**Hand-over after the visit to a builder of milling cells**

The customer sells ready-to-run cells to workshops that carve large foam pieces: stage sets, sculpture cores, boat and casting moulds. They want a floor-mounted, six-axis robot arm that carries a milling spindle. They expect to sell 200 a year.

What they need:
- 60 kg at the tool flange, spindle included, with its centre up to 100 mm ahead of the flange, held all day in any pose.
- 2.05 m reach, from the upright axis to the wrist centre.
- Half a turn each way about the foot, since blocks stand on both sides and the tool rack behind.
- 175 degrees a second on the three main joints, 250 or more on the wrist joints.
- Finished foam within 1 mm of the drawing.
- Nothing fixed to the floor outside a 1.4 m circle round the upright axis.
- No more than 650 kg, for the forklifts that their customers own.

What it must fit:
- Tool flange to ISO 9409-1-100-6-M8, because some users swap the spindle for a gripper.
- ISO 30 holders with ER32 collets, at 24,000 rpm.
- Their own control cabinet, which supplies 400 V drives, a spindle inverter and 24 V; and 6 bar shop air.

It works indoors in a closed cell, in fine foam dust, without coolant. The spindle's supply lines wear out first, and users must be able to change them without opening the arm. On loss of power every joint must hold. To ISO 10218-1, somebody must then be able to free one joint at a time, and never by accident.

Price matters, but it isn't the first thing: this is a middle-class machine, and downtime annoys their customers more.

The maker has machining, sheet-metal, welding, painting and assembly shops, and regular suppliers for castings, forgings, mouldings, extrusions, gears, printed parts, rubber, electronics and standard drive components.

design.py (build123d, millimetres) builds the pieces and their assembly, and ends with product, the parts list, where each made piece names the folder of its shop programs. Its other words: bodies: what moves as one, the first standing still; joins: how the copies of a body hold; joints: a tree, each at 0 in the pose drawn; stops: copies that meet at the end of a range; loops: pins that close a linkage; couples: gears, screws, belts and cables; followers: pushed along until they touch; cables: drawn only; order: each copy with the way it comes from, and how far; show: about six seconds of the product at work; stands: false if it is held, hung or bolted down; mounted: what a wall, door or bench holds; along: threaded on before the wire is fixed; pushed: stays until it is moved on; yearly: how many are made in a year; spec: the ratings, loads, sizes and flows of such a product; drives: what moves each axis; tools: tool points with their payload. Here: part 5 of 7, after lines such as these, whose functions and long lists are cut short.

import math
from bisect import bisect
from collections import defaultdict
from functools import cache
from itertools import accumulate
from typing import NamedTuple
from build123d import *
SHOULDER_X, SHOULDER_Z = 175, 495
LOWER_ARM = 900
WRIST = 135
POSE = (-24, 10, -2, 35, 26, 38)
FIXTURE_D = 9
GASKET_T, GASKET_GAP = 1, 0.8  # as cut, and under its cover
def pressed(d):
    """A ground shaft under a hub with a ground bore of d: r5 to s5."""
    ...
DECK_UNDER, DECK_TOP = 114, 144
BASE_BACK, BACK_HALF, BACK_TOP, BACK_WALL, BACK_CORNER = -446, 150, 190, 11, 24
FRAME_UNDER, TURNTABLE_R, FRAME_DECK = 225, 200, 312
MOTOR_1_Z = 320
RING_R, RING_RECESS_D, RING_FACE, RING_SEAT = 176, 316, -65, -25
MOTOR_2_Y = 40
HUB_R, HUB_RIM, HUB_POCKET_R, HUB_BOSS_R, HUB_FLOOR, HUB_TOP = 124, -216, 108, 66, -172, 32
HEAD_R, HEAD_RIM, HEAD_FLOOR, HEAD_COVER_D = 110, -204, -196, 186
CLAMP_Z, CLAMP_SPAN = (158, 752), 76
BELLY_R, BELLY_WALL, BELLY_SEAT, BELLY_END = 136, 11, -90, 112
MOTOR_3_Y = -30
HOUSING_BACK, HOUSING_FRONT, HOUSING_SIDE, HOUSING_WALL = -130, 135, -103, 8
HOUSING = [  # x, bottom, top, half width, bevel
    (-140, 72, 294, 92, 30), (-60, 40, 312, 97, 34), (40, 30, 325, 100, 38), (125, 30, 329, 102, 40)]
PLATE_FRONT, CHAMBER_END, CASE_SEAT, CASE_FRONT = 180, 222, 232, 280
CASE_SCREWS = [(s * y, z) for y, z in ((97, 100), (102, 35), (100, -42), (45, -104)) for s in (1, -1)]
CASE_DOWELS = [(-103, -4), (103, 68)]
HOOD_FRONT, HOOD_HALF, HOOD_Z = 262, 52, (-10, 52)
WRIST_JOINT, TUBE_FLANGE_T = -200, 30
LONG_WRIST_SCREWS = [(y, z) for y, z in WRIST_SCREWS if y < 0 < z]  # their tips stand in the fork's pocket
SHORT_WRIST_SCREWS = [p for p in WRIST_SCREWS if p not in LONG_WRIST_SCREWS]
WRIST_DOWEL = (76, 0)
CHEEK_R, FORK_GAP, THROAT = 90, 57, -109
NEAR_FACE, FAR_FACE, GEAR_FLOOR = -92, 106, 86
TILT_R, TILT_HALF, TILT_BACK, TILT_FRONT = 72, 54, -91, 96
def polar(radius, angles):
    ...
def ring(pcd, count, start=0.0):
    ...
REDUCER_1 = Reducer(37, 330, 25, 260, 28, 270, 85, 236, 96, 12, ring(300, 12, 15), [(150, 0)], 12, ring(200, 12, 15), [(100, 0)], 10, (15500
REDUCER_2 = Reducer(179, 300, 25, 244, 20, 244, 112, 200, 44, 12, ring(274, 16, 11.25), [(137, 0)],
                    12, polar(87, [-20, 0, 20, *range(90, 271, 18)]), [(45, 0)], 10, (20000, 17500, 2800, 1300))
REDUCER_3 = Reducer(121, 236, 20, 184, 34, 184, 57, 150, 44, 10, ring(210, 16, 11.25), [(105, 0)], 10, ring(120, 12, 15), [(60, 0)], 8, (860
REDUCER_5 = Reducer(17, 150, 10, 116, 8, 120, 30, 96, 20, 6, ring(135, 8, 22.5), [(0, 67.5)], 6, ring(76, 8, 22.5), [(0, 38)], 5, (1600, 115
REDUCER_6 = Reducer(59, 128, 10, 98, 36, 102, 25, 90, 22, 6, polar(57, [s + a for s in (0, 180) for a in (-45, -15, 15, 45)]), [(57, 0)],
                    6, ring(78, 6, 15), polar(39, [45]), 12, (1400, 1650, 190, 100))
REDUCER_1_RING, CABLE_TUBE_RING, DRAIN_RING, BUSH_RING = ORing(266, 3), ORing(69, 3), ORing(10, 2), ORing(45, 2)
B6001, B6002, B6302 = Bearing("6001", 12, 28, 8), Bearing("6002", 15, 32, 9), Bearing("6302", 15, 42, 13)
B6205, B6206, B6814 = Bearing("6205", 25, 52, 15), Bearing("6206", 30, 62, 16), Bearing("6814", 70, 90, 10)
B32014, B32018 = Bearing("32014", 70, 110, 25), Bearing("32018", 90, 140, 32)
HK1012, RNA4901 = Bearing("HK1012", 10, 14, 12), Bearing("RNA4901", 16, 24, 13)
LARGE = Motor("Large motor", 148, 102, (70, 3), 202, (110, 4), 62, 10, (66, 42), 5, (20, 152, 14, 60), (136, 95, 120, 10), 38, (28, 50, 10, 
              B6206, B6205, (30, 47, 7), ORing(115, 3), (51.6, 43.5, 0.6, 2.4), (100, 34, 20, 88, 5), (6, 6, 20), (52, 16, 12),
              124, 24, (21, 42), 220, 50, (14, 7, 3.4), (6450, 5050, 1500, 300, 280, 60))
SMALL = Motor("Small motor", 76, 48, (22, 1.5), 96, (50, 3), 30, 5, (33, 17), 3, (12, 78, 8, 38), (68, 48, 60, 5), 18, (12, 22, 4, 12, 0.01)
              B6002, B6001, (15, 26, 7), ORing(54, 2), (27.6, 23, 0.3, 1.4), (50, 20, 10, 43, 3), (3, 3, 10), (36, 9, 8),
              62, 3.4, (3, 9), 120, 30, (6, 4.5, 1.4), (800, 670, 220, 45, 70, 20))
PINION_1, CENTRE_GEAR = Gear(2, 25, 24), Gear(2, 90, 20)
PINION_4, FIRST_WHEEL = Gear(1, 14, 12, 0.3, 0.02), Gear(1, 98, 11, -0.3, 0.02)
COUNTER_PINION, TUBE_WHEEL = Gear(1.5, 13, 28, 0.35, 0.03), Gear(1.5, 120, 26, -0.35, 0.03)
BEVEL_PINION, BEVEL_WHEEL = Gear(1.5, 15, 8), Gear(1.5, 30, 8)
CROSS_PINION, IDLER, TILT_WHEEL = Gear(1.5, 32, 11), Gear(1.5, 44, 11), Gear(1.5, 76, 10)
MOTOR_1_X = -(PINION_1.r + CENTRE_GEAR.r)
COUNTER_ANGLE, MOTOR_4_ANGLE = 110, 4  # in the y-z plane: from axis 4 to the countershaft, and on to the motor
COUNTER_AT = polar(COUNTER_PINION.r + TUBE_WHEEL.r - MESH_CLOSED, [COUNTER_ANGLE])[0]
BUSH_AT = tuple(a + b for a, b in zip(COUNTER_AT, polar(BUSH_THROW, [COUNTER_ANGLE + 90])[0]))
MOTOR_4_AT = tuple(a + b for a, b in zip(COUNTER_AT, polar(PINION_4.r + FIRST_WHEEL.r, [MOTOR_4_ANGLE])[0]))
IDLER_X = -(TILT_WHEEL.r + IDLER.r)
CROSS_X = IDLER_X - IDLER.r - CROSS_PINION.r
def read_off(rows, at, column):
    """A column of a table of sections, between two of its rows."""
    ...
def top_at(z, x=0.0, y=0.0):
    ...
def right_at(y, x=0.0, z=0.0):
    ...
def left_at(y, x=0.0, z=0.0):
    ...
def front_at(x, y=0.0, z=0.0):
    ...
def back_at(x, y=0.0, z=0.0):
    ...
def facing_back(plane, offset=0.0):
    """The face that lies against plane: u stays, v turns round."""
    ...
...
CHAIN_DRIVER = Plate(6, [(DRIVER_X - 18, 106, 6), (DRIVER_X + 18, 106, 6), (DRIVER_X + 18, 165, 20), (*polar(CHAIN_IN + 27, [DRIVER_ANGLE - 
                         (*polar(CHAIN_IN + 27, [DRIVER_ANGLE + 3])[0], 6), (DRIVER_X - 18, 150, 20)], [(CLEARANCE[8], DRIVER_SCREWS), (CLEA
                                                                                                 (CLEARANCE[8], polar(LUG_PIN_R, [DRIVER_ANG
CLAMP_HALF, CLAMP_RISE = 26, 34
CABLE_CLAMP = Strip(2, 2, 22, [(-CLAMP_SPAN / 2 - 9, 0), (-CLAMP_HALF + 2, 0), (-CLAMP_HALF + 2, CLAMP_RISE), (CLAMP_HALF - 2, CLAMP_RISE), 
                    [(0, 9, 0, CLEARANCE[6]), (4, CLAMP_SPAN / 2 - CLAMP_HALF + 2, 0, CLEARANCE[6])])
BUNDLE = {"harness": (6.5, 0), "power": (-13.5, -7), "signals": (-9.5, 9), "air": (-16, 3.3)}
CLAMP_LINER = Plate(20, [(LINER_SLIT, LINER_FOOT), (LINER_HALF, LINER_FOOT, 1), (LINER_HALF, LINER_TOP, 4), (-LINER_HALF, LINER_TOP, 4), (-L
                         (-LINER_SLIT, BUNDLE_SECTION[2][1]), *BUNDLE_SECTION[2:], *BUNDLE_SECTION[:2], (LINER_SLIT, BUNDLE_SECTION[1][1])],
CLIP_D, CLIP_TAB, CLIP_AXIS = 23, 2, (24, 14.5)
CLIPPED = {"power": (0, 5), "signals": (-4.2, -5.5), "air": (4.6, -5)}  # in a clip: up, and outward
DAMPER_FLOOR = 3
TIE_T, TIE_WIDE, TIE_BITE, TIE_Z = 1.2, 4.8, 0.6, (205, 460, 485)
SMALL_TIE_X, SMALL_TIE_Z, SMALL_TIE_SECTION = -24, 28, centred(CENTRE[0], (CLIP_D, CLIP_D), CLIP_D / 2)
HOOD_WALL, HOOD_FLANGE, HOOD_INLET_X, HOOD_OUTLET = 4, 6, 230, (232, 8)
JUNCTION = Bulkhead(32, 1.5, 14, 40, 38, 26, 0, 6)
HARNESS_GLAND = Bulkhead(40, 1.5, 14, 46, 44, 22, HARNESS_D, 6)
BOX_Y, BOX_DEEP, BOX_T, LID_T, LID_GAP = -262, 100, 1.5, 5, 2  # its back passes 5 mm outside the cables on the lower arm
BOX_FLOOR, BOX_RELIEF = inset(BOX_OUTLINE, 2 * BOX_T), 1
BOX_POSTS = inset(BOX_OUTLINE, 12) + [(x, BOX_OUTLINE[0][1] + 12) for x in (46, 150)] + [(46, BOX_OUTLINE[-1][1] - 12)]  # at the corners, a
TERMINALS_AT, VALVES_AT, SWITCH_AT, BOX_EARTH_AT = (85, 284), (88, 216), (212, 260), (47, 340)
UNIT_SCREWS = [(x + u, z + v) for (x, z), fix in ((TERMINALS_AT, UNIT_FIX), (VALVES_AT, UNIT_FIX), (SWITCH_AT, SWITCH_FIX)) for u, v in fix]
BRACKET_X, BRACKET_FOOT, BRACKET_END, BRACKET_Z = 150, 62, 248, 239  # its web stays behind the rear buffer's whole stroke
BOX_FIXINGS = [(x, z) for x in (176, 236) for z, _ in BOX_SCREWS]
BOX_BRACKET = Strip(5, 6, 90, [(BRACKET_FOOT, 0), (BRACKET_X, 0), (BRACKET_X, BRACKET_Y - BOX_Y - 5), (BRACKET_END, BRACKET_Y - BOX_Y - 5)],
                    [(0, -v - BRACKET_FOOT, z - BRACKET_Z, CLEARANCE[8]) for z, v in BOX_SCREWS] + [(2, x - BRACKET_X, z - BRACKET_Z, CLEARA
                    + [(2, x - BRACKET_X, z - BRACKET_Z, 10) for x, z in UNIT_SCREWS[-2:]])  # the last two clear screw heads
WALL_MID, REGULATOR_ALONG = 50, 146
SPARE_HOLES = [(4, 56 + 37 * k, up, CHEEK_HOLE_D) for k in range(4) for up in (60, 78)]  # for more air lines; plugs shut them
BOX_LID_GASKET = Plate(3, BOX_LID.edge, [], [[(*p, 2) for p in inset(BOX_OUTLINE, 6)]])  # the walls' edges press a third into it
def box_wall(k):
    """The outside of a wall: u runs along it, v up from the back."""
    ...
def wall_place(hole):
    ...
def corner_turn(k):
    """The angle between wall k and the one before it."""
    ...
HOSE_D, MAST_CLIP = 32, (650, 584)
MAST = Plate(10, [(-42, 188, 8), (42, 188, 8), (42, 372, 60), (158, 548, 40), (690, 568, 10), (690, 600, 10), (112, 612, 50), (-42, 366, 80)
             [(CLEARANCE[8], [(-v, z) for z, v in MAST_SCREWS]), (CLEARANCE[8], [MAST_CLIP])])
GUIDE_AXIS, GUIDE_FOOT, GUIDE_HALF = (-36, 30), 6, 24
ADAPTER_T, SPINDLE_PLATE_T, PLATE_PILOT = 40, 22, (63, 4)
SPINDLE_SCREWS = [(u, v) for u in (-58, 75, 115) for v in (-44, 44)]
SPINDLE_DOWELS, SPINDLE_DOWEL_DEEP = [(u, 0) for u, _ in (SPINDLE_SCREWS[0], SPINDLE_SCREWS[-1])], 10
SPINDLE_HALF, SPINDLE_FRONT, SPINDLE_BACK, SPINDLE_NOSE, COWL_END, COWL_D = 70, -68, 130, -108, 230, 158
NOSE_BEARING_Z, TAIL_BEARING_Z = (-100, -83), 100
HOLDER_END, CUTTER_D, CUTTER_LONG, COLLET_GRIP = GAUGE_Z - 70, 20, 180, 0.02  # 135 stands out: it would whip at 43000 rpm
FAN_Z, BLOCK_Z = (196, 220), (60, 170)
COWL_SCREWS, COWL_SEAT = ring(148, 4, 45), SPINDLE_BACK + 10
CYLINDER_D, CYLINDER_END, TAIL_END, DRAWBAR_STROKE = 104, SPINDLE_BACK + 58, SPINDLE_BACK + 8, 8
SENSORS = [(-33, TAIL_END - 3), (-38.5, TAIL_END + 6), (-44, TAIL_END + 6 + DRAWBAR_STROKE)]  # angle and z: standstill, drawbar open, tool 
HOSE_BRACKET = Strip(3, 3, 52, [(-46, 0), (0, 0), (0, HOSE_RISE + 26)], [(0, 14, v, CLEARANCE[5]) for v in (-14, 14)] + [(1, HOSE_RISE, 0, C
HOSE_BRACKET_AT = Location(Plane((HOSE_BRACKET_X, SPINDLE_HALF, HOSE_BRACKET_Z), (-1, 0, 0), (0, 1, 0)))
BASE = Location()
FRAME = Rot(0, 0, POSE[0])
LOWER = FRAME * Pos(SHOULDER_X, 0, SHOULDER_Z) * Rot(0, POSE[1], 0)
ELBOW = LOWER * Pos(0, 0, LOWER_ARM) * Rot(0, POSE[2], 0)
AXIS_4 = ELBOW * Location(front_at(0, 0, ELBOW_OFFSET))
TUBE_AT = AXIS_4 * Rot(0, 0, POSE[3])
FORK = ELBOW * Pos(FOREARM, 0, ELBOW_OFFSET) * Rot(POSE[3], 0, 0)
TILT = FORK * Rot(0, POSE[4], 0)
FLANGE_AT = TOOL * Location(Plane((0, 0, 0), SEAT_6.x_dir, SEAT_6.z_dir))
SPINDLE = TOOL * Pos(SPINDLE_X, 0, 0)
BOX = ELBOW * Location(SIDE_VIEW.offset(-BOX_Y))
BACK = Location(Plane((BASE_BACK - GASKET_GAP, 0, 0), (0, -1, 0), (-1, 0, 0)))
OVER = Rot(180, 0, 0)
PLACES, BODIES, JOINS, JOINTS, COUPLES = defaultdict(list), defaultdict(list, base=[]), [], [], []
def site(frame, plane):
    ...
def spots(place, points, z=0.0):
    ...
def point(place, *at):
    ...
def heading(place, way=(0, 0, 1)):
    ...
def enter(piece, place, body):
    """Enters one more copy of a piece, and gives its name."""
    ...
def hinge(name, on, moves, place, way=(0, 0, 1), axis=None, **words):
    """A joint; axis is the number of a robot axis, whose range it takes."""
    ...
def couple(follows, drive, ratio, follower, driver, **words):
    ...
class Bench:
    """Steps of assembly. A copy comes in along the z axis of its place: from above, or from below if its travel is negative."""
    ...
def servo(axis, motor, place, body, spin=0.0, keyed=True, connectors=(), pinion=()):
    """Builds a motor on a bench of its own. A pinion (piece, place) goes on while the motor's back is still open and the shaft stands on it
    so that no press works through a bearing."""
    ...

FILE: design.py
def reducer_unit(bench, axis, reducer, case, carrier, drive, travel):
    """Puts a reducer in; case, carrier and drive are each (place, body), and drive is None if the input comes loose. Gives the names of its carrier and its input."""
    (_, floor, roof), name = reducer_levels(reducer), f"Reducer {axis}"
    discs = [carrier[0] * Pos(0, 0, floor + 0.05), carrier[0] * Pos(0, 0, (floor + roof) / 2 + 0.5) * Rot(0, 0, 180)]
    inputs = [(f"{name} input", *drive)] if drive else []
    copies = bench.unit([(f"{name} case", *case), (f"{name} carrier", *carrier), *inputs, *[(f"{name} disc", place, carrier[1]) for place in discs]], travel)
    return copies[1], copies[2] if drive else None


def case_dowel(bench, reducer, seat, casting, body=None):
    d = dowel_d(reducer.case_m)
    bench.diamond_pin(d, dowel_long(d), seat, reducer.case_dowel[0], -1.4 * d, casting, body)


def output_dowel(bench, reducer, output, link, depth, body=None):
    """Stands in the link that is bolted to the reducer's output."""
    d = dowel_d(reducer.out_m)
    bench.diamond_pin(d, dowel_long(d), output * OVER, turned_over(reducer.out_dowel)[0], -reducer.height - depth, link, body)


def cover(bench, piece, place, thickness, m, length, points, body=None, sealed=False):
    place = bench.gasket(piece, place, body) if sealed else place
    copy = bench.put(piece, place, 20, body)
    bench.screws("Button", m, length, spots(place, points, thickness), body)
    return copy


# The arm's screws go in with threadlocker, which also seals those that reach into a closed room.
MOTORS = {}


# ======================================================================== Base, tray and axis 1
def build_base(line):
    base = line.put("Base", BASE)
    line.blanks(FIXTURE_D, spots(BASE, DECK_FIXTURE.features[0].points, DECK_TOP - 0.5), base)
    line.put("Drain plug", Location(DRAIN_MOUTH) * Pos(0, 0, -3), 20)
    line.put(DRAIN_RING.name, Pos(*DRAIN_AT[0], OUTPUT_1 - DRAIN_RING.groove[1] / 2), 15)
    line.put("Lock washer", BASE_EARTH, 130)
    line.put_all("Cap screw M5x12", [BASE_EARTH * Pos(0, 0, LOCK_WASHER_T)], 130)
    pivot, lid = Pos(LEVER_X, 0, LEVER_Z), Pos(0, 0, STOP_TOP)
    line.put("Stop pivot", pivot, 80, join=(base, "press"))
    lever = Bench("stop lever", "stop lever")
    lever.put("Stop lever", pivot)
    for seat in STOP_BUFFER_SEATS:
        cover(lever, "Stop damper", site(pivot, seat), DAMPER_FLOOR, 8, 16, CENTRE)
    line.take(lever, pivot, 50)
    cover(line, "Stop cover", lid, STOP_COVER.thickness, 5, 10, STOP_COVER.holes[0][1])
    hinge("stop lever", "base", "stop lever", pivot * Pos(0, 0, LEVER_T / 2), range=[-LEVER_SWING, LEVER_SWING])
    tube = Bench("cable tube", "base")
    tube.put("Cable tube", BASE)
    tube.put(CABLE_TUBE_RING.name, Pos(0, 0, TUBE_RING_Z), 180)
    line.take(tube, BASE, -340)
    line.screws("Cap", 6, 16, spots(OVER, TUBE_SCREWS, 6 - DECK_UNDER))

    panel, outside = Bench("connector plate", "base"), BACK * Pos(0, 0, CONNECTOR_T)
    plate = panel.put("Connector plate", BACK)
    panel.put_all("Standoff", spots(outside * OVER, turned_over(STANDOFFS)), -15, join=(plate, "press"))
    panel.earth_stud(outside * Pos(*EARTH_AT) * OVER, plate, CONNECTOR_T)
    panel.put("Power socket", outside * Pos(*POWER_AT), 25)
    panel.screws("Cap", 4, 12, spots(outside, POWER_SCREWS, 4))
    panel.nuts(4, spots(BACK * OVER, turned_over(POWER_SCREWS)))
    panel.bulkhead("Signal socket", SIGNAL_SOCKET, outside * Pos(*SIGNAL_AT), CONNECTOR_T)
    panel.bulkhead("Release socket", RELEASE_SOCKET, outside * Pos(*RELEASE_AT), CONNECTOR_T)
    for place in spots(outside, BUTTONS):
        panel.bulkhead("Brake release button", PUSH_BUTTON, place, CONNECTOR_T)
    panel.put("Button guard", outside, 20)
    panel.screws("Cap", 4, 16, spots(outside, GUARD_SCREWS, GUARD_T - GUARD_HEAD))
    panel.nuts(4, spots(BACK * OVER, turned_over(GUARD_SCREWS)))
    panel.put("Measurement board", BOARD_PLACE, 15)
    panel.screws("Cap", 3, 8, spots(BOARD_PLACE, BOARD_HOLES, BOARD_T))
    line.gasket("Connector plate", BACK * Pos(0, 0, -GASKET_GAP))
    line.take(panel, BACK, 40)
    line.screws("Button", 6, 12, spots(outside, BACK_SCREWS))

    tray = Bench("tray", "base")  # MIG welded
    arms = tray.put_all("Tray arm", [Rot(0, 0, angle) for angle in TRAY_ARM_ANGLES])
    floors = tray.put_all("Tray floor", [Pos(0, 0, TRAY_Z - TRAY_T) * Rot(0, 0, 90 * k) for k in range(4)], 20)
    JOINS.extend([floor, arms[(k + n) % 4], "weld"] for k, floor in enumerate(floors) for n in (0, 1))
    wall = tray.put("Tray wall", Pos(0, 0, TRAY_Z) * Rot(0, 0, WALL_START), 90)
    JOINS.extend([wall, floor, "weld"] for floor in floors[2:])
    tray.earth_stud(TRAY_EARTH, floors[0], TRAY_T)
    line.take(tray, BASE, 200)
    line.screws("Cap", 8, 25, [Rot(0, 0, angle) * place for angle in TRAY_ARM_ANGLES for place in TRAY_ARM.places(0)])
    guides = polar(GUIDE_R, TRAY_ARM_ANGLES)
    line.put_all("Drum guide", spots(BASE, guides), 20)
    line.screws("Button", 8, 35, spots(BASE, guides, GUIDE_TOP))
    line.nuts(8, spots(OVER, turned_over(guides), TRAY_ARM_T - GUIDE_Z))
    drum = Bench("drum", "drum")
    drum.put("Drum lug", DRUM_PIN * Pos(-LUG_PIN_R, 0), -20, join=(drum.put("Tray drum", Pos(0, 0, DRUM_Z)), "weld"))
    line.take(drum, BASE, 90)
    hinge("drum", "base", "drum", Pos(0, 0, DRUM_Z + 5), lifts_off=True)
    inlet = Bench("inlet bracket", "base")
    inlet.earth_stud(INLET_EARTH, inlet.put("Inlet bracket", INLET), INLET_BRACKET.thickness)
    line.take(inlet, BASE, 20)
    line.screws("Button", 6, 14, [INLET * place for place in INLET_BRACKET.places(0)[:2]])
    line.nuts(6, spots(OVER, turned_over(INLET_SCREWS), TRAY_T - TRAY_Z))
    for place, (piece, fitting, _) in zip(INLET_PLACES, INLETS):
        line.bulkhead(piece, fitting, place, INLET_BRACKET.thickness)


BASE_EARTH, DRUM_PIN = Pos(*BASE_EARTH_AT, DECK_UNDER) * OVER, FRAME * Rot(0, 0, DRIVER_ANGLE) * Pos(LUG_PIN_R, 0, LUG_Z)
BOARD_PLACE = BACK * Pos(*BOARD_AT, CONNECTOR_T - BOARD_GAP) * OVER
INLET_PLACES = [INLET * place * OVER * Pos(0, 0, INLET_BRACKET.thickness) for place in INLET_BRACKET.places(1)]


def build_frame(line):
    bench, seat, output = Bench("frame", "frame"), site(FRAME, SEAT_1), Location(SEAT_1)
    frame = bench.put("Frame", FRAME)
    bench.put("Lip seal {}x{}x{}".format(*TUBE_SEAL), FRAME * Pos(0, 0, SEAL_TOP) * OVER, 100, join=(frame, "press"))
    case_dowel(bench, REDUCER_1, seat, frame)
    bench.put("Stop post", FRAME * Pos(*POST_AT), 40, join=(frame, "press"))
    cover(bench, "Shoulder damper", site(FRAME, FRONT_STOP), DAMPER_FLOOR, 8, 16, CENTRE)
    for clip in RIM_CLIPS:
        cover(bench, "Cable clip", site(FRAME, clip), CLIP_TAB, 6, 12, CENTRE)
    gear_at = FRAME * Rot(0, 0, meshing(PINION_1, 180, CENTRE_GEAR, 0))
    # The reducer's input sleeve comes loose: it stands on its own end while the gear is pressed on, and then slides into the reducer
    sleeve, geared = Bench("input 1", "input 1"), Bench("reducer 1", "input 1")
    drive = sleeve.put("Reducer 1 input", site(gear_at, SEAT_1))
    centre_gear = sleeve.put("Centre gear", gear_at, 30, join=(drive, "press"))
    carrier, _ = reducer_unit(geared, 1, REDUCER_1, (seat, "frame"), (output, "base"), None, 0)
    geared.take(sleeve, gear_at, 90)
    geared.o_ring(REDUCER_1_RING, seat * OVER, 80)
    bench.take(geared, seat, 90)
    bench.screws("Cap", 12, 45, spots(seat, REDUCER_1.case_screws, REDUCER_1.flange_t))
    output_dowel(line, REDUCER_1, output, "Base-1", 14)
    line.take(bench, BASE, 260)
    line.screws("Cap", 12, 45, spots(output, REDUCER_1.out_screws, FRAME_UNDER - DECK_UNDER))
    line.put_all("Oil plug", spots(FRAME, FRAME_PLUGS, FRAME_DECK), 15, "frame")
    line.put("Cable entry", FRAME, 20, "frame", side=heading(FRAME, (-250, 0, 0)))
    line.screws("Cap", 5, 25, spots(FRAME, ENTRY_SCREWS, ENTRY_TOP), "frame")
    line.put("Harness clamp", site(FRAME, HARNESS_SEAT), 20, "frame")
    line.screws("Cap", 6, 50, spots(site(FRAME, HARNESS_SEAT), HARNESS_CLAMP_SCREWS, HARNESS_CLAMP[2]), "frame")

    face = site(FRAME, facing_back(top_at(MOTOR_1_Z, MOTOR_1_X))) * Rot(0, 0, 180)
    motor = MOTORS[1] = servo(1, LARGE, face, "frame", pinion=("Axis 1 pinion", face))
    motor.bench.put("Pinion washer", face * Pos(0, 0, PINION_1_END), 20, "rotor 1")
    motor.bench.screws("Cap", LARGE.shaft[2], 25, [face * Pos(0, 0, PINION_1_END + PINION_WASHER.thickness)], "rotor 1")
    motor.mount(line, 80)
    hinge("axis 1", "base", "frame", Pos(0, 0, FRAME_UNDER - 20), axis=1)
    hinge("input 1", "frame", "input 1", Pos(0, 0, FRAME_UNDER + 20))
    hinge("motor 1", "frame", "rotor 1", motor.place, (0, 0, -1))
    couple("input 1", "axis 1", -REDUCER_1.ratio, drive, carrier, unit=True)
    couple("motor 1", "input 1", -CENTRE_GEAR.teeth / PINION_1.teeth, motor.pinion, centre_gear)

    line.unit([("Cable chain", BASE, "base"), ("Chain end", FRAME, "frame")], 80)
    line.screws("Button", 6, 14, spots(BASE, CHAIN_SCREWS, TRAY_Z + CHAIN_BAND))
    line.nuts(6, spots(OVER, turned_over(CHAIN_SCREWS), TRAY_T - TRAY_Z))
    driver = FRAME * Pos(0, 0, DRIVER_Z)
    arm, pin = Bench("chain driver", "frame"), DRUM_PIN * Pos(0, 0, DRIVER_Z - LUG_Z)
    arm.put("Chain driver", driver)
    arm.screws("Cap", 8, 30, [pin * Pos(0, 0, CHAIN_DRIVER.thickness)])
    arm.put("Nut M8", pin * OVER, 30)
    line.take(arm, BASE, 40)
    line.screws("Cap", 8, 20, spots(driver, DRIVER_SCREWS, CHAIN_DRIVER.thickness), "frame")
    line.screws("Button", 6, 12, spots(driver, DRIVER_PINS, CHAIN_DRIVER.thickness), "frame")


# ======================================================================== Axes 2 and 3
def build_lower_arm(line):
    seat, output = site(FRAME, SEAT_2), site(LOWER, right_at(RING_SEAT))
    motor = MOTORS[2] = servo(2, LARGE, site(FRAME, right_at(MOTOR_2_Y, SHOULDER_X, SHOULDER_Z)), "frame")
    case_dowel(line, REDUCER_2, seat, "Frame-1", "frame")
    carrier, drive = reducer_unit(line, 2, REDUCER_2, (seat, "frame"), (output, "lower arm"), (seat, "rotor 2"), 120)
    line.screws("Painted", 12, 45, spots(seat, REDUCER_2.case_screws, REDUCER_2.flange_t), "frame")
    motor.mount(line, 70)
    # The arm's own range, with a damped stop past each end. Where the tray is fitted, the controller ends the forward travel at 100 degrees
    hinge("axis 2", "frame", "lower arm", output * Pos(0, 0, REDUCER_2.height / 2), (0, 0, -1), 2)
    hinge("motor 2", "frame", "rotor 2", motor.place, (0, 0, -1))
    couple("motor 2", "axis 2", REDUCER_2.ratio, drive, carrier, unit=True)

    bench = Bench("lower arm", "lower arm")
    arm = bench.put("Lower arm", LOWER)
    output_dowel(bench, REDUCER_2, output, arm, 14)
    output_dowel(bench, REDUCER_3, site(LOWER, right_at(BELLY_SEAT, 0, LOWER_ARM)), arm, 14)
    for pad in DAMPER_PADS:
        cover(bench, "Shoulder damper", site(LOWER, pad), DAMPER_FLOOR, 8, 16, CENTRE)
    line.take(bench, output, 40)
    line.screws("Cap", 12, 55, spots(site(LOWER, right_at(HUB_FLOOR)), REDUCER_2.out_screws), "lower arm")


def build_elbow(line):
    bench, seat, output = Bench("arm housing", "elbow"), site(ELBOW, SEAT_3), site(LOWER, right_at(BELLY_SEAT, 0, LOWER_ARM))
    housing = bench.put("Arm housing", ELBOW)
    bench.blanks(FIXTURE_D, spots(site(ELBOW, right_at(HOUSING_SIDE + 9)), SIDE_HOLES), housing)
    bench.blanks(FIXTURE_D, [site(ELBOW, left_at(round(read_off(HOUSING, -v, 3)) - 1, -v, z)) for z, v in SIDE_HOLES], housing)
    for plane in (front_at(BELLY_BLANK_X), back_at(-BELLY_BLANK_X)):
        bench.blanks(FIXTURE_D, [site(ELBOW * Pos(0, y, z), plane) for y, z in BELLY_HOLES], housing)
    case_dowel(bench, REDUCER_3, seat, housing)
    motor = MOTORS[3] = servo(3, LARGE, site(ELBOW, right_at(MOTOR_3_Y)) * Rot(0, 0, 180), "elbow")
    carrier, drive = reducer_unit(bench, 3, REDUCER_3, (seat, "elbow"), (output, "lower arm"), (seat * Rot(0, 0, 180), "rotor 3"), 80)
    bench.screws("Cap", 10, 35, spots(seat, REDUCER_3.case_screws, REDUCER_3.flange_t))
    motor.mount(bench, 220)
    cup = bench.gasket("Motor cup", site(ELBOW, left_at(BELLY_END))) * Pos(0, 0, CUP_DEPTH) * OVER
    bench.put("Motor cup", cup, -CUP_DEPTH - 10)
    bench.screws("Button", 5, 10, spots(cup * OVER, CUP_SCREWS, CUP_T - CUP_DEPTH))
    line.take(bench, output, -60)
    head = site(LOWER, right_at(HEAD_FLOOR, 0, LOWER_ARM))
    line.screws("Cap", 10, 50, spots(head, REDUCER_3.out_screws, HEAD_FLOOR - HEAD_SEAT), "lower arm")
    lid = Bench("head cover", "lower arm")
    lid.put("Head cover", head)
    lid.put("Conduit holder", HOLDER, 15)
    lid.screws("Cap", 6, 12, [head * Pos(*HEAD_HOLDER_AT) * OVER])
    line.take(lid, head, 20)
    line.screws("Button", 5, 12, spots(head, HEAD_COVER_SCREWS, HEAD_COVER.thickness), "lower arm")
    hinge("axis 3", "lower arm", "elbow", output * Pos(0, 0, REDUCER_3.height / 2), (0, 0, -1), 3)
    hinge("motor 3", "elbow", "rotor 3", motor.place, (0, 0, -1))
    couple("motor 3", "axis 3", -REDUCER_3.ratio, drive, carrier, unit=True)


BELLY_BLANK_X = 117.5
HOLDER = site(LOWER, right_at(HEAD_FLOOR - HEAD_COVER.thickness, 0, LOWER_ARM)) * Pos(*HEAD_HOLDER_AT) * Rot(0, 0, -52)

# ======================================================================== Axis 4
def build_forearm(line):
    bench = Bench("forearm", "elbow")
    counter_spin = meshing(TUBE_WHEEL, POSE[3], COUNTER_PINION, COUNTER_ANGLE)
    counter_axis = AXIS_4 * Pos(*COUNTER_AT)
    counter_at = counter_axis * Rot(0, 0, counter_spin)
    bush_axis = AXIS_4 * Pos(*BUSH_AT) * Rot(0, 0, COUNTER_ANGLE - 90)
    case = bench.put("Gear case", AXIS_4)
    bench.put(f"Bearing {HK1012.name}", AXIS_4 * Pos(*MOTOR_4_AT, CHAMBER_END + 0.5), -70, join=(case, "press"))
    bench.bush("Front eccentric bush", bush_axis * Pos(0, 0, CHAMBER_END), CHAMBER_END + BUSH_LOCK, case, RNA4901)
    # Cup and seal are pressed to their shoulders in the open case; the tube is then pressed through the cone, which a sleeve backs from behind
    cup, cone = bench.unit([(f"Bearing {B32018.name} {part}", AXIS_4 * Pos(0, 0, FRONT_BEARING_X), body) for part, body in (("cup", "elbow"), ("cone", "forearm"))], 70)
    bench.put("Lip seal {}x{}x{}".format(*FRONT_SEAL), AXIS_4 * Pos(0, 0, CASE_FRONT) * OVER, -20, join=(case, "press"))
    keyed = Bench("keyed tube", "forearm")
    tube = keyed.put("Forearm tube", TUBE_AT)
    keyed.key(TUBE_KEY, pressed(WHEEL_SEAT_D) / 2, WHEEL_SHOULDER - 16, TUBE_AT, tube)
    bench.take(keyed, AXIS_4, 170)
    JOINS.extend([[cone, tube, "press"], [cup, case, "press"]])
    tube_wheel = bench.put("Tube wheel", TUBE_AT, -120, "forearm", (tube, "press"))

    counter = Bench("countershaft", "countershaft")
    shaft = counter.put("Countershaft", counter_at)
    counter.key(COUNTER_KEY, pressed(COUNTER_SEAT_D) / 2, COUNTER_KEY_X, counter_at, shaft)
    first_wheel = counter.put("First wheel", counter_at, -45, join=(shaft, "press"))
    counter.bearing(B6302, counter_axis * Pos(0, 0, COUNTER_BACK), -20, "elbow", "countershaft", shaft)
    bench.take(counter, AXIS_4, -120)
    bench.dowels(8, 60, spots(AXIS_4 * OVER, turned_over(CASE_DOWELS), -PLATE_FRONT - 8), case)
    bushed = Bench("bearing plate", "elbow")
    plate = bushed.put("Bearing plate", AXIS_4)
    bushed.bush("Eccentric bush", bush_axis * Pos(0, 0, REAR_BUSH_X) * OVER, REAR_BUSH_X - BUSH_LOCK, plate)
    for seat in BUFFER_SEATS:
        cover(bushed, "Elbow damper", site(ELBOW, seat), DAMPER_FLOOR, 8, 16, CENTRE)
    bench.take(bushed, AXIS_4, -70)  # on flange sealant, both faces
    bench.screws("Cap", 6, 50, spots(AXIS_4 * OVER, turned_over(PLATE_SCREWS), -HOUSING_FRONT - 7))
    cup, cone = bench.unit([(f"Bearing {B32014.name} {part}", AXIS_4 * Pos(0, 0, REAR_CUP_X) * OVER, body) for part, body in (("cup", "elbow"), ("cone", "forearm"))], 60)
    JOINS.extend([[cone, tube, "press"], [cup, plate, "press"]])
    bench.put("Tube nut", TUBE_AT, -30, "forearm")
    bench.put("Set screw M4x6", site(TUBE_AT, NUT_SCREW) * Pos(0, 0, 6 - (REAR_SEAL[0] - TUBE_THREAD[0]) / 2), 10, "forearm")
    bench.put("Lip seal {}x{}x{}".format(*REAR_SEAL), AXIS_4 * Pos(0, 0, HOUSING_FRONT), -25, join=(plate, "press"))

    spin = meshing(FIRST_WHEEL, counter_spin, PINION_4, MOTOR_4_ANGLE)
    pinion_at = AXIS_4 * Pos(*MOTOR_4_AT) * Rot(0, 0, spin)
    motor = MOTORS[4] = servo(4, SMALL, AXIS_4 * Pos(*MOTOR_4_AT, MOTOR_4_X) * Rot(0, 0, 90), "elbow", spin - 90, keyed=False, pinion=("Axis 4 pinion", pinion_at))
    keyway_floor = SMALL.nose_d / 2 - 0.6 * SMALL.key[1]
    motor.bench.put("Set screw M3x6", site(pinion_at, PINION_4_SCREW) * Pos(0, 0, keyway_floor + 6 - PINION_4_HUB[0] / 2), 10, "rotor 4")
    motor.mount(bench, 110)
    bench.coil_bracket("Fixed coil bracket", FIXED_COIL_BRACKET, FIXED_COIL_AT, 20)
    bench.screws("Cap", 5, 12, [FIXED_COIL_AT * place for place in FIXED_COIL_BRACKET.places(0)])
    line.take(bench, AXIS_4, 200)
    line.screws("Cap", 10, 120, spots(AXIS_4, CASE_SCREWS, CASE_SEAT), "elbow")
    line.put_all("Oil plug", [AXIS_4 * Pos(*FILL_AT, CASE_FRONT), AXIS_4 * Pos(*CASE_DRAIN_AT, CASE_SEAT)], 90, "elbow")
    hinge("axis 4", "elbow", "forearm", AXIS_4 * Pos(0, 0, FRONT_BEARING_X), axis=4)
    hinge("countershaft", "elbow", "countershaft", counter_axis * Pos(0, 0, COUNTER_FRONT))
    hinge("motor 4", "elbow", "rotor 4", motor.place)
    couple("countershaft", "axis 4", -TUBE_WHEEL.teeth / COUNTER_PINION.teeth, shaft, tube_wheel)
    couple("motor 4", "countershaft", -FIRST_WHEEL.teeth / PINION_4.teeth, motor.pinion, first_wheel)

    hood = Bench("hood", "elbow")
    hood.put("Cable hood", ELBOW)
    for piece, fitting, place in (("Harness gland", HARNESS_GLAND, HOOD_INLET * Rot(0, 0, 90)), ("Harness connector", JUNCTION, ELBOW * Pos(*HOOD_OUTLET, HOOD_Z[0]) * OVER)):
        hood.bulkhead(piece, fitting, place, HOOD_WALL, heading(ELBOW, (-130, 0, 0)))
    foot = line.gasket("Cable hood", site(ELBOW, front_at(HOUSING_FRONT)), "elbow")
    line.take(hood, AXIS_4, 20)
    for way in (1, -1):
        line.screws("Button", 5, 14, spots(foot, [p for p in HOOD_SCREWS if way * p[0] > 0], HOOD_FLANGE), "elbow", heading(ELBOW, (0, way * 90, 0)))
    cover(line, "Housing cover", site(ELBOW, Plane((HOUSING_BACK, 0, 0), (0, -1, 0), (-1, 0, 0))), HOUSING_COVER.thickness, 5, 12, REAR_SCREWS, "elbow", True)


HOOD_INLET = site(ELBOW, right_at(-HOOD_HALF, HOOD_INLET_X, HOOD_MID))
FIXED_COIL_AT = site(AXIS_4, Plane((0, 0, HOUSING_FRONT), (-1, 0, 0), (0, 0, -1)))


# ======================================================================== Axes 5 and 6
def build_tilt():
    bench, seat, output = Bench("tilt housing", "tilt"), site(TILT, SEAT_6), FLANGE_AT * Pos(0, 0, TILT_FRONT - WRIST)
    housing = bench.put("Tilt housing", TILT)
    case_dowel(bench, REDUCER_6, seat, housing)
    geared = Bench("reducer 6", "tilt")
    motor = MOTORS[6] = servo(6, SMALL, site(TILT, front_at(TILT_FRONT - REDUCER_6.pilot_h)), "tilt", connectors=(LEAD_OUTLET, LEAD_OUTLET))
    carrier, drive = reducer_unit(geared, 6, REDUCER_6, (seat, "tilt"), (output, "tool"), (motor.place * Pos(0, 0, REDUCER_6.pilot_h), "rotor 6"), 0)
    motor.mount(geared, 40)
    bench.take(geared, seat, 200)
    bench.screws("Cap", 6, 20, spots(seat, REDUCER_6.case_screws, REDUCER_6.flange_t))
    cover(bench, "Tilt cover", site(TILT, back_at(TILT_BACK)), TILT_COVER.thickness, 4, 10, TILT_COVER_SCREWS, sealed=True)
    flange = Bench("tool flange", "tool")
    plate = flange.put("Tool flange", FLANGE_AT)
    output_dowel(flange, REDUCER_6, output, plate, 7)
    bench.take(flange, FLANGE_AT, 20)
    bench.screws("Cap", 6, 16, spots(FLANGE_AT, REDUCER_6.out_screws, -7), "tool")
    hinge("axis 6", "tilt", "tool", seat, axis=6)
    hinge("motor 6", "tilt", "rotor 6", motor.place)
    couple("motor 6", "axis 6", REDUCER_6.ratio, drive, carrier, unit=True)
    return bench


def wrist_ports():
    """Where the leads of motor 6 end."""
    return [(c, MOTORS[5].place * SOCKET_BRACKET_AT * place) for c, place in zip(CONNECTORS[SMALL.name], SOCKET_BRACKET.places(2))]


def build_wrist(line):
    bench, far, near = Bench("wrist", "forearm"), site(FORK, left_at(0)), site(FORK, right_at(0))
    fork = bench.put("Wrist fork", FORK)
    bench.blanks(CHEEK_HOLE_D, spots(far, CHEEK_HOLES, -FORK_GAP - 1), fork)
    bench.take(build_tilt(), TILT, 220, (1, 0, 0))
    pivot, trunnion = Bench("trunnion", "tilt"), site(TILT, right_at(0))
    pivot.bearing(B6814, near * Pos(0, 0, -TRUNNION_SEAT), -25, "forearm", "tilt", pivot.put("Trunnion", trunnion))
    bench.take(pivot, near, 50)
    bench.screws("Cap", 5, 30, spots(trunnion, TRUNNION_SCREWS, TRUNNION_HEAD + 3), "tilt")

    idler_spin = meshing(CROSS_PINION, 0, IDLER, 90)
    wheel_spin = meshing(IDLER, idler_spin, TILT_WHEEL, 90)
    seat, output = site(FORK, SEAT_5), site(TILT, SEAT_5)
    bench.diamond_pin(5, dowel_long(5), far, turned_over(REDUCER_5.case_dowel)[0], FLANGE_5 - 7, fork)
    output_dowel(bench, REDUCER_5, output, "Tilt housing-1", 5.5, "tilt")
    carrier, _ = reducer_unit(bench, 5, REDUCER_5, (seat, "forearm"), (output, "tilt"), None, -70)  # on flange sealant
    bench.screws("Cap", 6, 20, spots(seat * OVER, REDUCER_5.case_screws))
    bench.screws("Cap", 6, 35, spots(output * OVER, REDUCER_5.out_screws, -THROUGH_HEAD), "tilt")
    geared = Bench("input 5", "input 5")  # the reducer's input shaft comes loose and gets its wheel on the press; the gear cover keeps it in
    drive = geared.put("Reducer 5 input", seat * Rot(0, 0, -wheel_spin))
    tilt_wheel = geared.put("Tilt wheel", far * Rot(0, 0, wheel_spin), 25, join=(drive, "press"))
    bench.take(geared, far, 60)

    cross, cross_at, idler_at = Bench("cross shaft", "cross shaft"), far * Pos(0, CROSS_X), far * Pos(0, IDLER_X)
    shaft = cross.put("Cross shaft", cross_at)
    for k in range(2):
        cross.bearing(B6205, cross_at * Pos(0, 0, CROSS_BEARING_Y + k * B6205.width), 60, "forearm", "cross shaft", shaft)
    for key in CROSS_KEYS:
        cross.key(*key, cross_at, shaft)
    bevel_wheel = cross.put("Bevel wheel", cross_at * OVER, 30, join=(shaft, "press"))
    bench.take(cross, far, 110)
    bench.put("Bearing retainer", cross_at * Pos(0, 0, GEAR_FLOOR), 30)
    bench.screws("Button", 4, 10, spots(far, RETAINER_SCREWS, GEAR_FLOOR + RETAINER.thickness))
    cross_pinion = bench.put("Cross pinion", cross_at, 30, "cross shaft", (shaft, "press"))
    pin = bench.put("Idler pin", idler_at, 45, join=(fork, "press"))
    idling = Bench("idler", "idler")  # it gets its bearing first, and is pressed onto the pin by the inner ring
    idler = idling.put("Idler", idler_at * Rot(0, 0, idler_spin))
    idling.bearing(B6001, idler_at * Pos(0, 0, IDLER_BEARING_Y), -20, "idler", "forearm", pin, idler)
    bench.take(idling, far, 20)
    apex = site(FORK, front_at(CROSS_X))
    motor = MOTORS[5] = servo(5, SMALL, site(FORK, front_at(MOTOR_5_X)), "forearm", pinion=("Bevel pinion", apex))
    motor.bench.screws("Cap", SMALL.shaft[2], 16, [apex * Pos(0, 0, -BEVEL_SCREW_HEAD)], "rotor 5")
    motor.mount(bench, 50)
    bracket, sockets = motor.place * SOCKET_BRACKET_AT, Bench("wrist sockets", "forearm")
    sockets.put("Socket bracket", bracket)
    for c, place in wrist_ports():
        sockets.put(c.socket, place, 15)
        sockets.put(f"Lock nut M{SOCKET_NUT.m}", place * Pos(0, 0, -SOCKET_BRACKET.thickness) * OVER, 10)
        sockets.put(c.plug, place, c.barrel)
    sockets.coil_bracket("Turning coil bracket", TURNING_COIL_BRACKET, bracket, 50)
    riser = [bracket * place for place in TURNING_COIL_BRACKET.places(0)]
    sockets.screws("Button", 4, 10, riser)
    sockets.nuts(4, [place * Pos(0, 0, -TURNING_COIL_BRACKET.thickness - SOCKET_BRACKET.thickness) * OVER for place in riser])
    bench.take(sockets, bracket, 60)
    bench.screws("Cap", 3, 8, [bracket * place for place in SOCKET_BRACKET.places(0)])
    lid = bench.gasket("Gear cover", far * Pos(0, 0, FAR_FACE))
    bench.put("Gear cover", lid, 20)
    bench.screws("Button", 5, 16, spots(lid, GEAR_COVER_SCREWS, GEAR_COVER_T - 3))
    bench.put("Oil plug", lid * Pos(*GEAR_COVER_PLUG, GEAR_COVER_T), 15)
    cover(bench, "Cable cover", near * Pos(0, 0, -NEAR_FACE), 4, 4, 12, CABLE_COVER_SCREWS, sealed=True)
    root = site(FORK, back_at(WRIST_JOINT))
    bench.dowels(8, 20, spots(root, turned_over([WRIST_DOWEL]), -10), fork)
    line.take(bench, AXIS_4, 330)  # on flange sealant
    for way in (1, -1):
        line.screws("Cap", 8, 50, spots(root, [p for p in turned_over(SHORT_WRIST_SCREWS) if way * p[0] > 0], TUBE_FLANGE_T), "forearm", heading(root, (way * 150, 0, 0)))
    line.screws("Painted", 8, 70, spots(root, turned_over(LONG_WRIST_SCREWS), TUBE_FLANGE_T), "forearm", heading(root, (-150, 0, 0)))
    hinge("axis 5", "forearm", "tilt", far, axis=5)
    for name, place in (("input 5", far), ("idler", idler_at), ("cross shaft", cross_at)):
        hinge(name, "forearm", name, place * Pos(0, 0, GEAR_FLOOR))
    hinge("motor 5", "forearm", "rotor 5", motor.place)
    couple("input 5", "axis 5", REDUCER_5.ratio, drive, carrier, unit=True)
    couple("idler", "input 5", -TILT_WHEEL.teeth / IDLER.teeth, idler, tilt_wheel)
    couple("cross shaft", "idler", -IDLER.teeth / CROSS_PINION.teeth, cross_pinion, idler)
    couple("motor 5", "cross shaft", BEVEL_WHEEL.teeth / BEVEL_PINION.teeth, motor.pinion, bevel_wheel)


# ======================================================================== Elbow box, mast, clamps and spindle
CLAMPS = [site(LOWER, Plane((0, y, z), (1, 0, 0), (0, -1, 0))) for z, y in zip(CLAMP_Z, CLAMP_Y)]
MAST_AT = site(ELBOW, SIDE_VIEW.offset(-HOUSING_SIDE))
REGULATOR = BOX * Location(box_wall(3)[0]) * Pos(REGULATOR_ALONG, WALL_MID)
HOSE_END = SPINDLE * HOSE_BRACKET_AT * HOSE_BRACKET.places(1)[0] * OVER * Pos(0, 0, HOSE_BRACKET.thickness)


def build_dress(line):
    for clamp in CLAMPS:
        liner = enter("Clamp liner", clamp * Pos(0, -CLAMP_LINER.thickness / 2, CLAMP_RISE / 2) * Rot(-90, 0, 0), "lower arm")
        line.step([liner], clamp, 20)
        line.put("Cable clamp", clamp, 45, "lower arm", (liner, "glue"))  # contact adhesive keeps the liner from creeping out
        line.screws("Cap", 6, 12, [clamp * place for leg in (0, 4) for place in CABLE_CLAMP.places(leg)], "lower arm")
    for z in TIE_Z:
        line.formed("Cable tie", LOWER * on_the_bundle(z), "tied", "lower arm")
    line.formed("Small cable tie", LOWER * on_the_bundle(SMALL_TIE_Z) * Pos(SMALL_TIE_X, 0), "tied", "lower arm")
    line.put("Mast", MAST_AT, 20, "elbow")
    line.screws("Cap", 8, 25, spots(MAST_AT, MAST.holes[0][1], MAST.thickness), "elbow")
    clip = MAST_AT * Pos(*MAST_CLIP, MAST.thickness)
    line.put("Hose guide", clip, 20, "elbow")
    line.screws("Cap", 8, 25, [clip * Pos(0, 0, GUIDE_FOOT)], "elbow")
    line.nuts(8, [MAST_AT * Pos(*MAST_CLIP) * OVER], "elbow")
    bracket = MAST_AT * Pos(0, BRACKET_Z, HOUSING_SIDE - BRACKET_Y)
    line.put("Box bracket", bracket, 20, "elbow")
    line.screws("Cap", 8, 20, [bracket * place for place in BOX_BRACKET.places(0)], "elbow")

    bench, floor = Bench("elbow box", "elbow"), BOX * Pos(0, 0, BOX_T)
    box = bench.put("Elbow box", BOX)
    bench.earth_stud(BOX * Pos(*BOX_EARTH_AT), box, BOX_T)
    for k, corner in enumerate(BOX_FLOOR):
        bench.formed(f"Corner seam {corner_turn(k):.0f}", BOX * Location(Plane(corner, box_wall(k)[0].x_dir, (0, 0, 1))), "poured", join=(box, "glue"))
    bench.blanks(CHEEK_HOLE_D, [BOX * wall_place(-1 - k) * Pos(0, 0, 1) for k in range(len(SPARE_HOLES))], box)
    bench.put("Air regulator", REGULATOR, 20)
    bench.screws("Button", 4, 10, [BOX * wall_place(k) * Pos(0, 0, -BOX_T) * OVER for k in (3, 4)])
    for hole, piece, fitting in ((0, "Conduit gland", CONDUIT_GLAND), (2, "Conduit gland", CONDUIT_GLAND), (1, "Air elbow", AIR_UNION), (5, "Air union", AIR_UNION), (6, "Air union", AIR_UNION),
                                 (7, "Exhaust silencer", AIR_UNION)):
        bench.bulkhead(piece, fitting, BOX * wall_place(hole), BOX_T)
    for piece, at in (("Terminal strip", TERMINALS_AT), ("Valve island", VALVES_AT), ("Pressure switch", SWITCH_AT)):
        bench.put(piece, floor * Pos(*at), 110)
    bench.put_all("Lid post", spots(floor, BOX_POSTS), 110)
    bench.screws("Button", 4, 10, spots(BOX * OVER, turned_over(UNIT_SCREWS + BOX_POSTS)))
    line.take(bench, BOX, 30)
    line.screws("Button", 6, 14, spots(floor, BOX_FIXINGS), "elbow")
    line.nuts(6, spots(BOX * OVER, turned_over(BOX_FIXINGS), BOX_BRACKET.thickness), "elbow")
    line.put("Box lid gasket", BOX * Pos(0, 0, BOX_DEEP + LID_GAP - BOX_LID_GASKET.thickness), 20, "elbow")
    cover(line, "Box lid", BOX * Pos(0, 0, BOX_DEEP + LID_GAP), LID_T, 4, 12, BOX_POSTS, "elbow")


def build_spindle(line):
    mount = Bench("adapter", "tool")
    adapter = mount.put("Spindle adapter", FLANGE_AT)
    mount.dowels(8, 55, spots(FLANGE_AT, FLANGE_DOWEL, -7), adapter)
    line.take(mount, FLANGE_AT, 20)
    plate = line.put("Spindle plate", FLANGE_AT, 20, "tool")
    pin_foot = ADAPTER_T + SPINDLE_PLATE_T - SPINDLE_DOWEL_DEEP
    line.dowels(8, 2 * SPINDLE_DOWEL_DEEP, spots(FLANGE_AT, SPINDLE_DOWELS[:1], pin_foot), plate, "tool")
    line.diamond_pin(8, 2 * SPINDLE_DOWEL_DEEP, FLANGE_AT, SPINDLE_DOWELS[1], pin_foot, plate, "tool")
    line.screws("Cap", 8, 65, spots(FLANGE_AT, FLANGE_SCREWS, ADAPTER_T + SPINDLE_PLATE_T - 9), "tool")
    fixed = [(f"Spindle {part}", SPINDLE, "tool") for part in ("body", "stator", "release cylinder", "connector block")]
    fixed += [("Spindle sensor", site(SPINDLE, radial(CYLINDER_D / 2, angle, z)), "tool") for angle, z in SENSORS]
    turning = [("Spindle shaft", SPINDLE, "spindle"), ("Spindle drawbar", SPINDLE, "spindle")]
    bearings = [(f"Spindle {name} bearing {part} ring", SPINDLE * Pos(0, 0, z), body) for name, z in (*[("nose", z) for z in NOSE_BEARING_Z], ("tail", TAIL_BEARING_Z))
                for part, body in (("outer", "tool"), ("inner", "spindle"))]
    bench = Bench("spindle", "tool")
    bench.unit(fixed + turning + bearings)
    bench.unit([("Spindle cowl", SPINDLE, "tool"), ("Spindle fan motor", SPINDLE, "tool"), ("Spindle fan", SPINDLE, "fan")], 60)
    bench.put_all("Cap screw M4x20", spots(SPINDLE, COWL_SCREWS, COWL_SEAT), 115)
    bracket = SPINDLE * HOSE_BRACKET_AT
    bench.put("Hose bracket", bracket, 20)
    bench.screws("Cap", 5, 12, [bracket * place for place in HOSE_BRACKET.places(0)])
    bench.bulkhead("Conduit gland", CONDUIT_GLAND, HOSE_END, HOSE_BRACKET.thickness)
    line.take(bench, FLANGE_AT, 30)
    for way in (1, -1):
        line.screws("Cap", 8, 35, spots(FLANGE_AT * OVER, [p for p in SPINDLE_SCREWS if way * p[0] > 0], -ADAPTER_T), "tool", heading(FLANGE_AT, (way * 200, 0, 0)))
    holder, cutter = line.unit([("Tool holder", SPINDLE, "spindle"), ("Foam cutter", SPINDLE * Pos(0, 0, CUTTER_TIP), "spindle")], -90)
    JOINS.append([cutter, holder, "press"])  # the nut draws the collet shut on the shank
    JOINS.append([holder, "Spindle drawbar-1", "snap"])  # disc springs pull the gripper's fingers in behind the stud, and air lets them go
    hinge("spindle", "tool", "spindle", SPINDLE * Pos(0, 0, SPINDLE_FRONT))
    hinge("fan", "tool", "fan", SPINDLE * Pos(0, 0, FAN_Z[1]))


CUTTER_TIP = HOLDER_END + 45 - CUTTER_LONG


# ======================================================================== Cables
BLACK, ORANGE, BLUE, GREY, EARTH = "black rubber", "#c8561a rubber", "#4a78c0 plastic", "#a9a5a0 plastic", "#7aa82a plastic"
RED, GREEN = "red plastic", "#34403a rubber"


def run(body, frame, *corners):
    """A stretch that is tied to one body. It follows the corners, each rounded as widely as its neighbours allow."""
    points = [Vector(c) for c in corners]
    legs = [b - a for a, b in zip(points, points[1:])]
    bends = [0, *(math.tan(math.radians(a.get_angle(b)) / 2) for a, b in zip(legs, legs[1:])), 0]
    room = [leg.length / max(a + b, 1e-6) for leg, a, b in zip(legs, bends, bends[1:])]
    stations = [(points[0], legs[0])]
    for k in range(1, len(legs)):
        reach = min(room[k - 1], room[k], 400) * bends[k]
        stations += [(points[k] - legs[k - 1].normalized() * reach, legs[k - 1]), (points[k] + legs[k].normalized() * reach, legs[k])]
    stations.append((points[-1], legs[-1]))
    kept = [s for s, following in zip(stations, stations[1:]) if (s[0] - following[0]).length > 2] + stations[-1:]
    return [[body, point(frame, *at), heading(frame, way.normalized())] for at, way in [stations[0], *kept[1:]]]


def curved(body, frame, places, first, last):
    """A stretch that flows through places, each on the circle through its neighbours; first and last are its directions at the ends."""
    points = [Vector(p) for p in places]
    ways = [Vector(first), *((b - a) / (b - a).length ** 2 + (c - b) / (c - b).length ** 2 for a, b, c in zip(points, points[1:], points[2:])), Vector(last)]
    return [[body, point(frame, *at), heading(frame, way.normalized())] for at, way in zip(points, ways)]


def cable(d, finish, *runs):
    """Between two runs it hangs free."""
    return {"d": d, "finish": finish, "through": [station for stretch in runs for station in stretch]}


def local(frame, place, *at):
    return tuple(point(frame.inverse() * place, *at))


def to_plug(port, frame, lead):
    """The last two corners of a motor's cable."""
    connector, place = port
    return [local(frame, place, *connector.outlet(ahead)) for ahead in (lead, 0)]

def motor_leads(servo_):
    """From one socket to the three phases and the brake, and from the other to the resolver."""
    motor, (u, v), d = servo_.motor, lead_hole(servo_.motor)[0], servo_.motor.leads[2]
    winding, back = motor.stack[0] - motor.stator[3], motor.resolver_face - RESOLVER_FLANGE
    (_, y, z), signal = [local(servo_.place, place, 0, 0, -c.thread) for c, place in servo_.ports]
    if motor is LARGE:
        phases = [(d, [(u + a, v + b, winding), (u + a, v + b, z + 2 * b), (u + a, y + 3, z + 2 * b)]) for a, b in ring(1.16 * d, 3)]
        ways = [*phases, (2, [(6, motor.brake[0] / 2, z + 4), (6, y, z + 4)]), (2, [(-15, 21, z - 7), (signal[0], 45, z - 7), (signal[0], 52, z), signal])]
    else:
        phases = [(d, [(u + a, v + b, winding), (u + a, v + b, z)]) for a, b in ring(1.16 * d, 3)]
        ways = [*phases, (1, [(3, 25.4, back + 12), (3, 25.4, z)]), (1, [(0, signal[1] + 2, back), (0, signal[1] + 2, z)])]
    return [cable(d, finish, run(servo_.body, servo_.place, *way)) for (d, way), finish in zip(ways, (ORANGE, ORANGE, ORANGE, RED, GREEN))]


def behind_plate(at, *offsets):
    """Corners in the base, from a place on the connector plate: (inward, along u, along v)."""
    return [(BASE_BACK - GASKET_GAP - CONNECTOR_T + x, -at[0] - u, at[1] + v) for x, u, v in offsets]


def on_board(plug, x=0):
    """The first two corners of a cable that leaves the measurement board."""
    u, v = BOARD_PLUGS[plug]
    return [local(BASE, BOARD_PLACE, u, v + x, z) for z in (10, 60)]


def up_axis_1(start, way, low):
    """Along the base's floor and up the cable tube. The cable is gripped only at its start and in the frame's cable entry: 0.7 m take half a turn each way."""
    x, y, _ = point(FRAME, *ENTRY_WAYS[way][1], 0)
    return run("base", BASE, *start, (-190, y + 20, low), (x, y, low), (x, y, DECK_UNDER))


def from_entry(way, top, *corners):
    return run("frame", FRAME, (*ENTRY_WAYS[way][1], ENTRY_TOP), (*ENTRY_WAYS[way][1], top), *corners)


POWER_PINS = {1: 2, 2: 20, 3: -22}  # where the power cables of motors 1 and 2 and the harness leave the power socket


def from_socket(motor):
    return behind_plate(POWER_AT, (16, 0, POWER_PINS[min(motor, 3)]), (110, 0, POWER_PINS[min(motor, 3)]))


def base_cables():
    (power, signal, _), (power_1, signal_1), (power_2, signal_2) = LARGE.leads, MOTORS[1].ports, MOTORS[2].ports
    (plug_1, end_1), (plug_1s, end_1s) = to_plug(power_1, FRAME, 80), to_plug(signal_1, FRAME, 60)
    rail = [behind_plate(at, (18, 0, -3), (28, 0, -3)) for at in BUTTONS]
    brakes = []
    for k, at in enumerate(BUTTONS):
        out, u, pin = 38 + 4 * k, 10 - 4 * k, POWER_PINS[min(k + 1, 3)]
        brakes += [cable(2, RED, run("base", BASE, *behind_plate(POWER_AT, (16, u, 33), (out, u, 33)), *behind_plate(at, (out, -2, 2), (18, -2, 2)))),  # the controller's output
                   cable(2, RED, run("base", BASE, *behind_plate(at, (18, 2, 2), (out + 4, 2, 2), (out + 4, -8, -30)), *behind_plate(POWER_AT, (out + 4, 40, pin), (17, 4, pin)))),  # on to the brake's core in its motor's cable
                   cable(2, ORANGE, run("base", BASE, *(rail[k - 1] if k else behind_plate(RELEASE_AT, (12, 0, 2), (28, 0, 2))), *rail[k][::-1]))]  # the release rail
    return [
        cable(power, BLACK, up_axis_1(from_socket(1), 1, 56), from_entry(1, 385, (-16, plug_1[1], 400), plug_1, end_1)),
        cable(power, BLACK, up_axis_1(from_socket(2), 2, 42), from_entry(2, 380, (6, 70, 440), *to_plug(power_2, FRAME, 80))),
        cable(signal, GREEN, up_axis_1(on_board(0, 8), 3, 72), from_entry(3, 420, (-3, plug_1s[1], 440), plug_1s, end_1s)),
        cable(signal, GREEN, up_axis_1(on_board(0), 4, 82), from_entry(4, 375, (22, 70, 410), *to_plug(signal_2, FRAME, 90))),
        cable(14, GREEN, run("base", BASE, *on_board(0, -11), (-290, -10, 40), (-190, 6, 30), (-120, 20, 30))),  # the four resolver cables of axes 3 to 6, 12.6 in a sleeve, into the harness
        cable(5, GREY, run("base", BASE, *behind_plate(SIGNAL_AT, (12, 0, 0), (62, 0, -8)), *on_board(1)[::-1])),
        cable(3, EARTH, run("base", BASE, *behind_plate(POWER_AT, (16, 12, 38), (30, 12, 38)), *behind_plate(EARTH_AT, (30, 0, 0), (12, 0, 0)))),
        cable(4, EARTH, run("base", BASE, *behind_plate(EARTH_AT, (12, 0, 0), (120, 0, 0)), (-230, 60, 92), (*BASE_EARTH_AT, 92), point(BASE_EARTH, 0, 0, 5))),
        cable(3, EARTH, run("base", BASE, point(INLET_PLACES[0], 0, 0, -ROUND_SOCKET.thread - ROUND_SOCKET.shell), point(INLET_PLACES[0], 8, 8, -62), point(INLET_EARTH, -20, 0, 16), point(INLET_EARTH, 0, 0, 12))),
        cable(3, EARTH, run("base", BASE, *[point(stud, 0, 0, z) for stud, z in ((INLET_EARTH, 12), (INLET_EARTH, 21), (TRAY_EARTH, 24), (TRAY_EARTH, 12))])),
        cable(2, BLACK, run("base", BASE, *behind_plate(RELEASE_AT, (12, 0, -2), (30, 0, -2)), *behind_plate(POWER_AT, (30, 12, -5), (16, 12, -5)))),  # the brakes' return
        *brakes]


# The bundle dips into the lower arm's slot, and lies flat on its outer face where the elbow box swings past
LOW, HIGH = [y - CLAMP_RISE / 2 for y in CLAMP_Y]  # it runs straight through both clamps
ARM_WAY = [(-22, -292, -40), (-22, -292, SMALL_TIE_Z), (-22, -292, 60), (0, LOW, 125), (0, LOW, CLAMP_Z[0]), (0, LOW, 196), (0, -228, 292), (0, -226, 375), (0, -254, 436), (-6, -252, 474), (-18, -243, 528),
           (-60, -238, 606), (-42, -234, 668), (0, HIGH, 716), (0, HIGH, CLAMP_Z[1]), (0, HIGH, 780)]
COIL_R, COIL_START, COIL_END, COIL_TURNS = 33, 303, 405, 4  # in the forearm
COIL_FROM, SLEEVE_D = 236, 38
LOOP_2 = [(32, -270, 276), (68, -298, 290), (119, -303, 343)]  # 0.53 m hang free from the frame's clamp to the lower one on the arm, past the end of axis 2
TOOL_LOOP_2 = [(12, -265, 296), (71, -292, 318), (101, -303, 364)]
SPIRAL_R, SPIRAL_Y = (52, 38), (-90.5, -84)  # under the wrist's cable cover


def up_the_arm(name):
    """One cable of the bundle on the lower arm's outer face. Across the hub the spindle's lines lie beside the harness, as they do in their clips."""
    at_hub = (SMALL_TIE_X - CLIPPED[name][0], -CLIPPED[name][1]) if name in CLIPPED else BUNDLE[name]
    return [(a + x, b + y, c) for a, b, c in ARM_WAY for x, y in [at_hub if c < HUB_BOSS_R else BUNDLE[name]]]


def on_the_bundle(z):
    """Across the bundle, between the two bends that are nearest to a height of the lower arm."""
    _, at, way = min(run("lower arm", BASE, *ARM_WAY), key=lambda station: abs(station[1][2] - z))
    return Location(Plane(at, Vector(0, 1, 0).cross(Vector(way)), way))


def coil(k):
    """Four loose turns in the forearm from a fixed gland to a turning one, the k-th of four coils that lie in one another.
    They wind and unwind by 1.1 turns with axis 4, between radii of 26 and 46, so the cable bends and isn't wrung."""
    fixed, turning = FIXED_COIL_AT * FIXED_COIL_BRACKET.places(2)[(k + 1) % 4], MOTORS[5].place * SOCKET_BRACKET_AT * TURNING_COIL_BRACKET.places(1)[k]
    r, top, count = math.hypot(*COIL_WAYS[k]), local(TUBE_AT, turning, 0, 0, COIL_GLAND.height)[2], 8 * COIL_TURNS
    first, last = 285 + 90 * k - POSE[3], 285 + 90 * k + 360 * COIL_TURNS
    places = [(r, first - 150, COIL_FROM), (r + 2, first - 135, COIL_FROM + 25), (28, first - 65, COIL_START - 15),
              *[(COIL_R, first + (last - first) * n / count, COIL_START + (COIL_END - COIL_START) * n / count) for n in range(count + 1)],
              (24, last + 59, COIL_END + 11), (r + 7, last + 80, top - 27), (r, last + 120, top)]
    return fixed, curved("forearm", TUBE_AT, [(*polar(radius, [angle])[0], z) for radius, angle, z in places], (0, 0, 1), (0, 0, 1)), turning


def spiral(y):
    """A turn and a half about axis 5, 0.4 m long, which opens and closes like a clock spring by a third of a turn each way."""
    stations = []
    for k in range(7):
        body, frame = ("forearm", FORK) if k < 4 else ("tilt", TILT)
        place = frame * Rot(0, 90 - 90 * k, 0) * Pos(SPIRAL_R[0] + (SPIRAL_R[1] - SPIRAL_R[0]) * k / 6, y, 0)
        stations.append([body, point(place), heading(place)])
    return stations
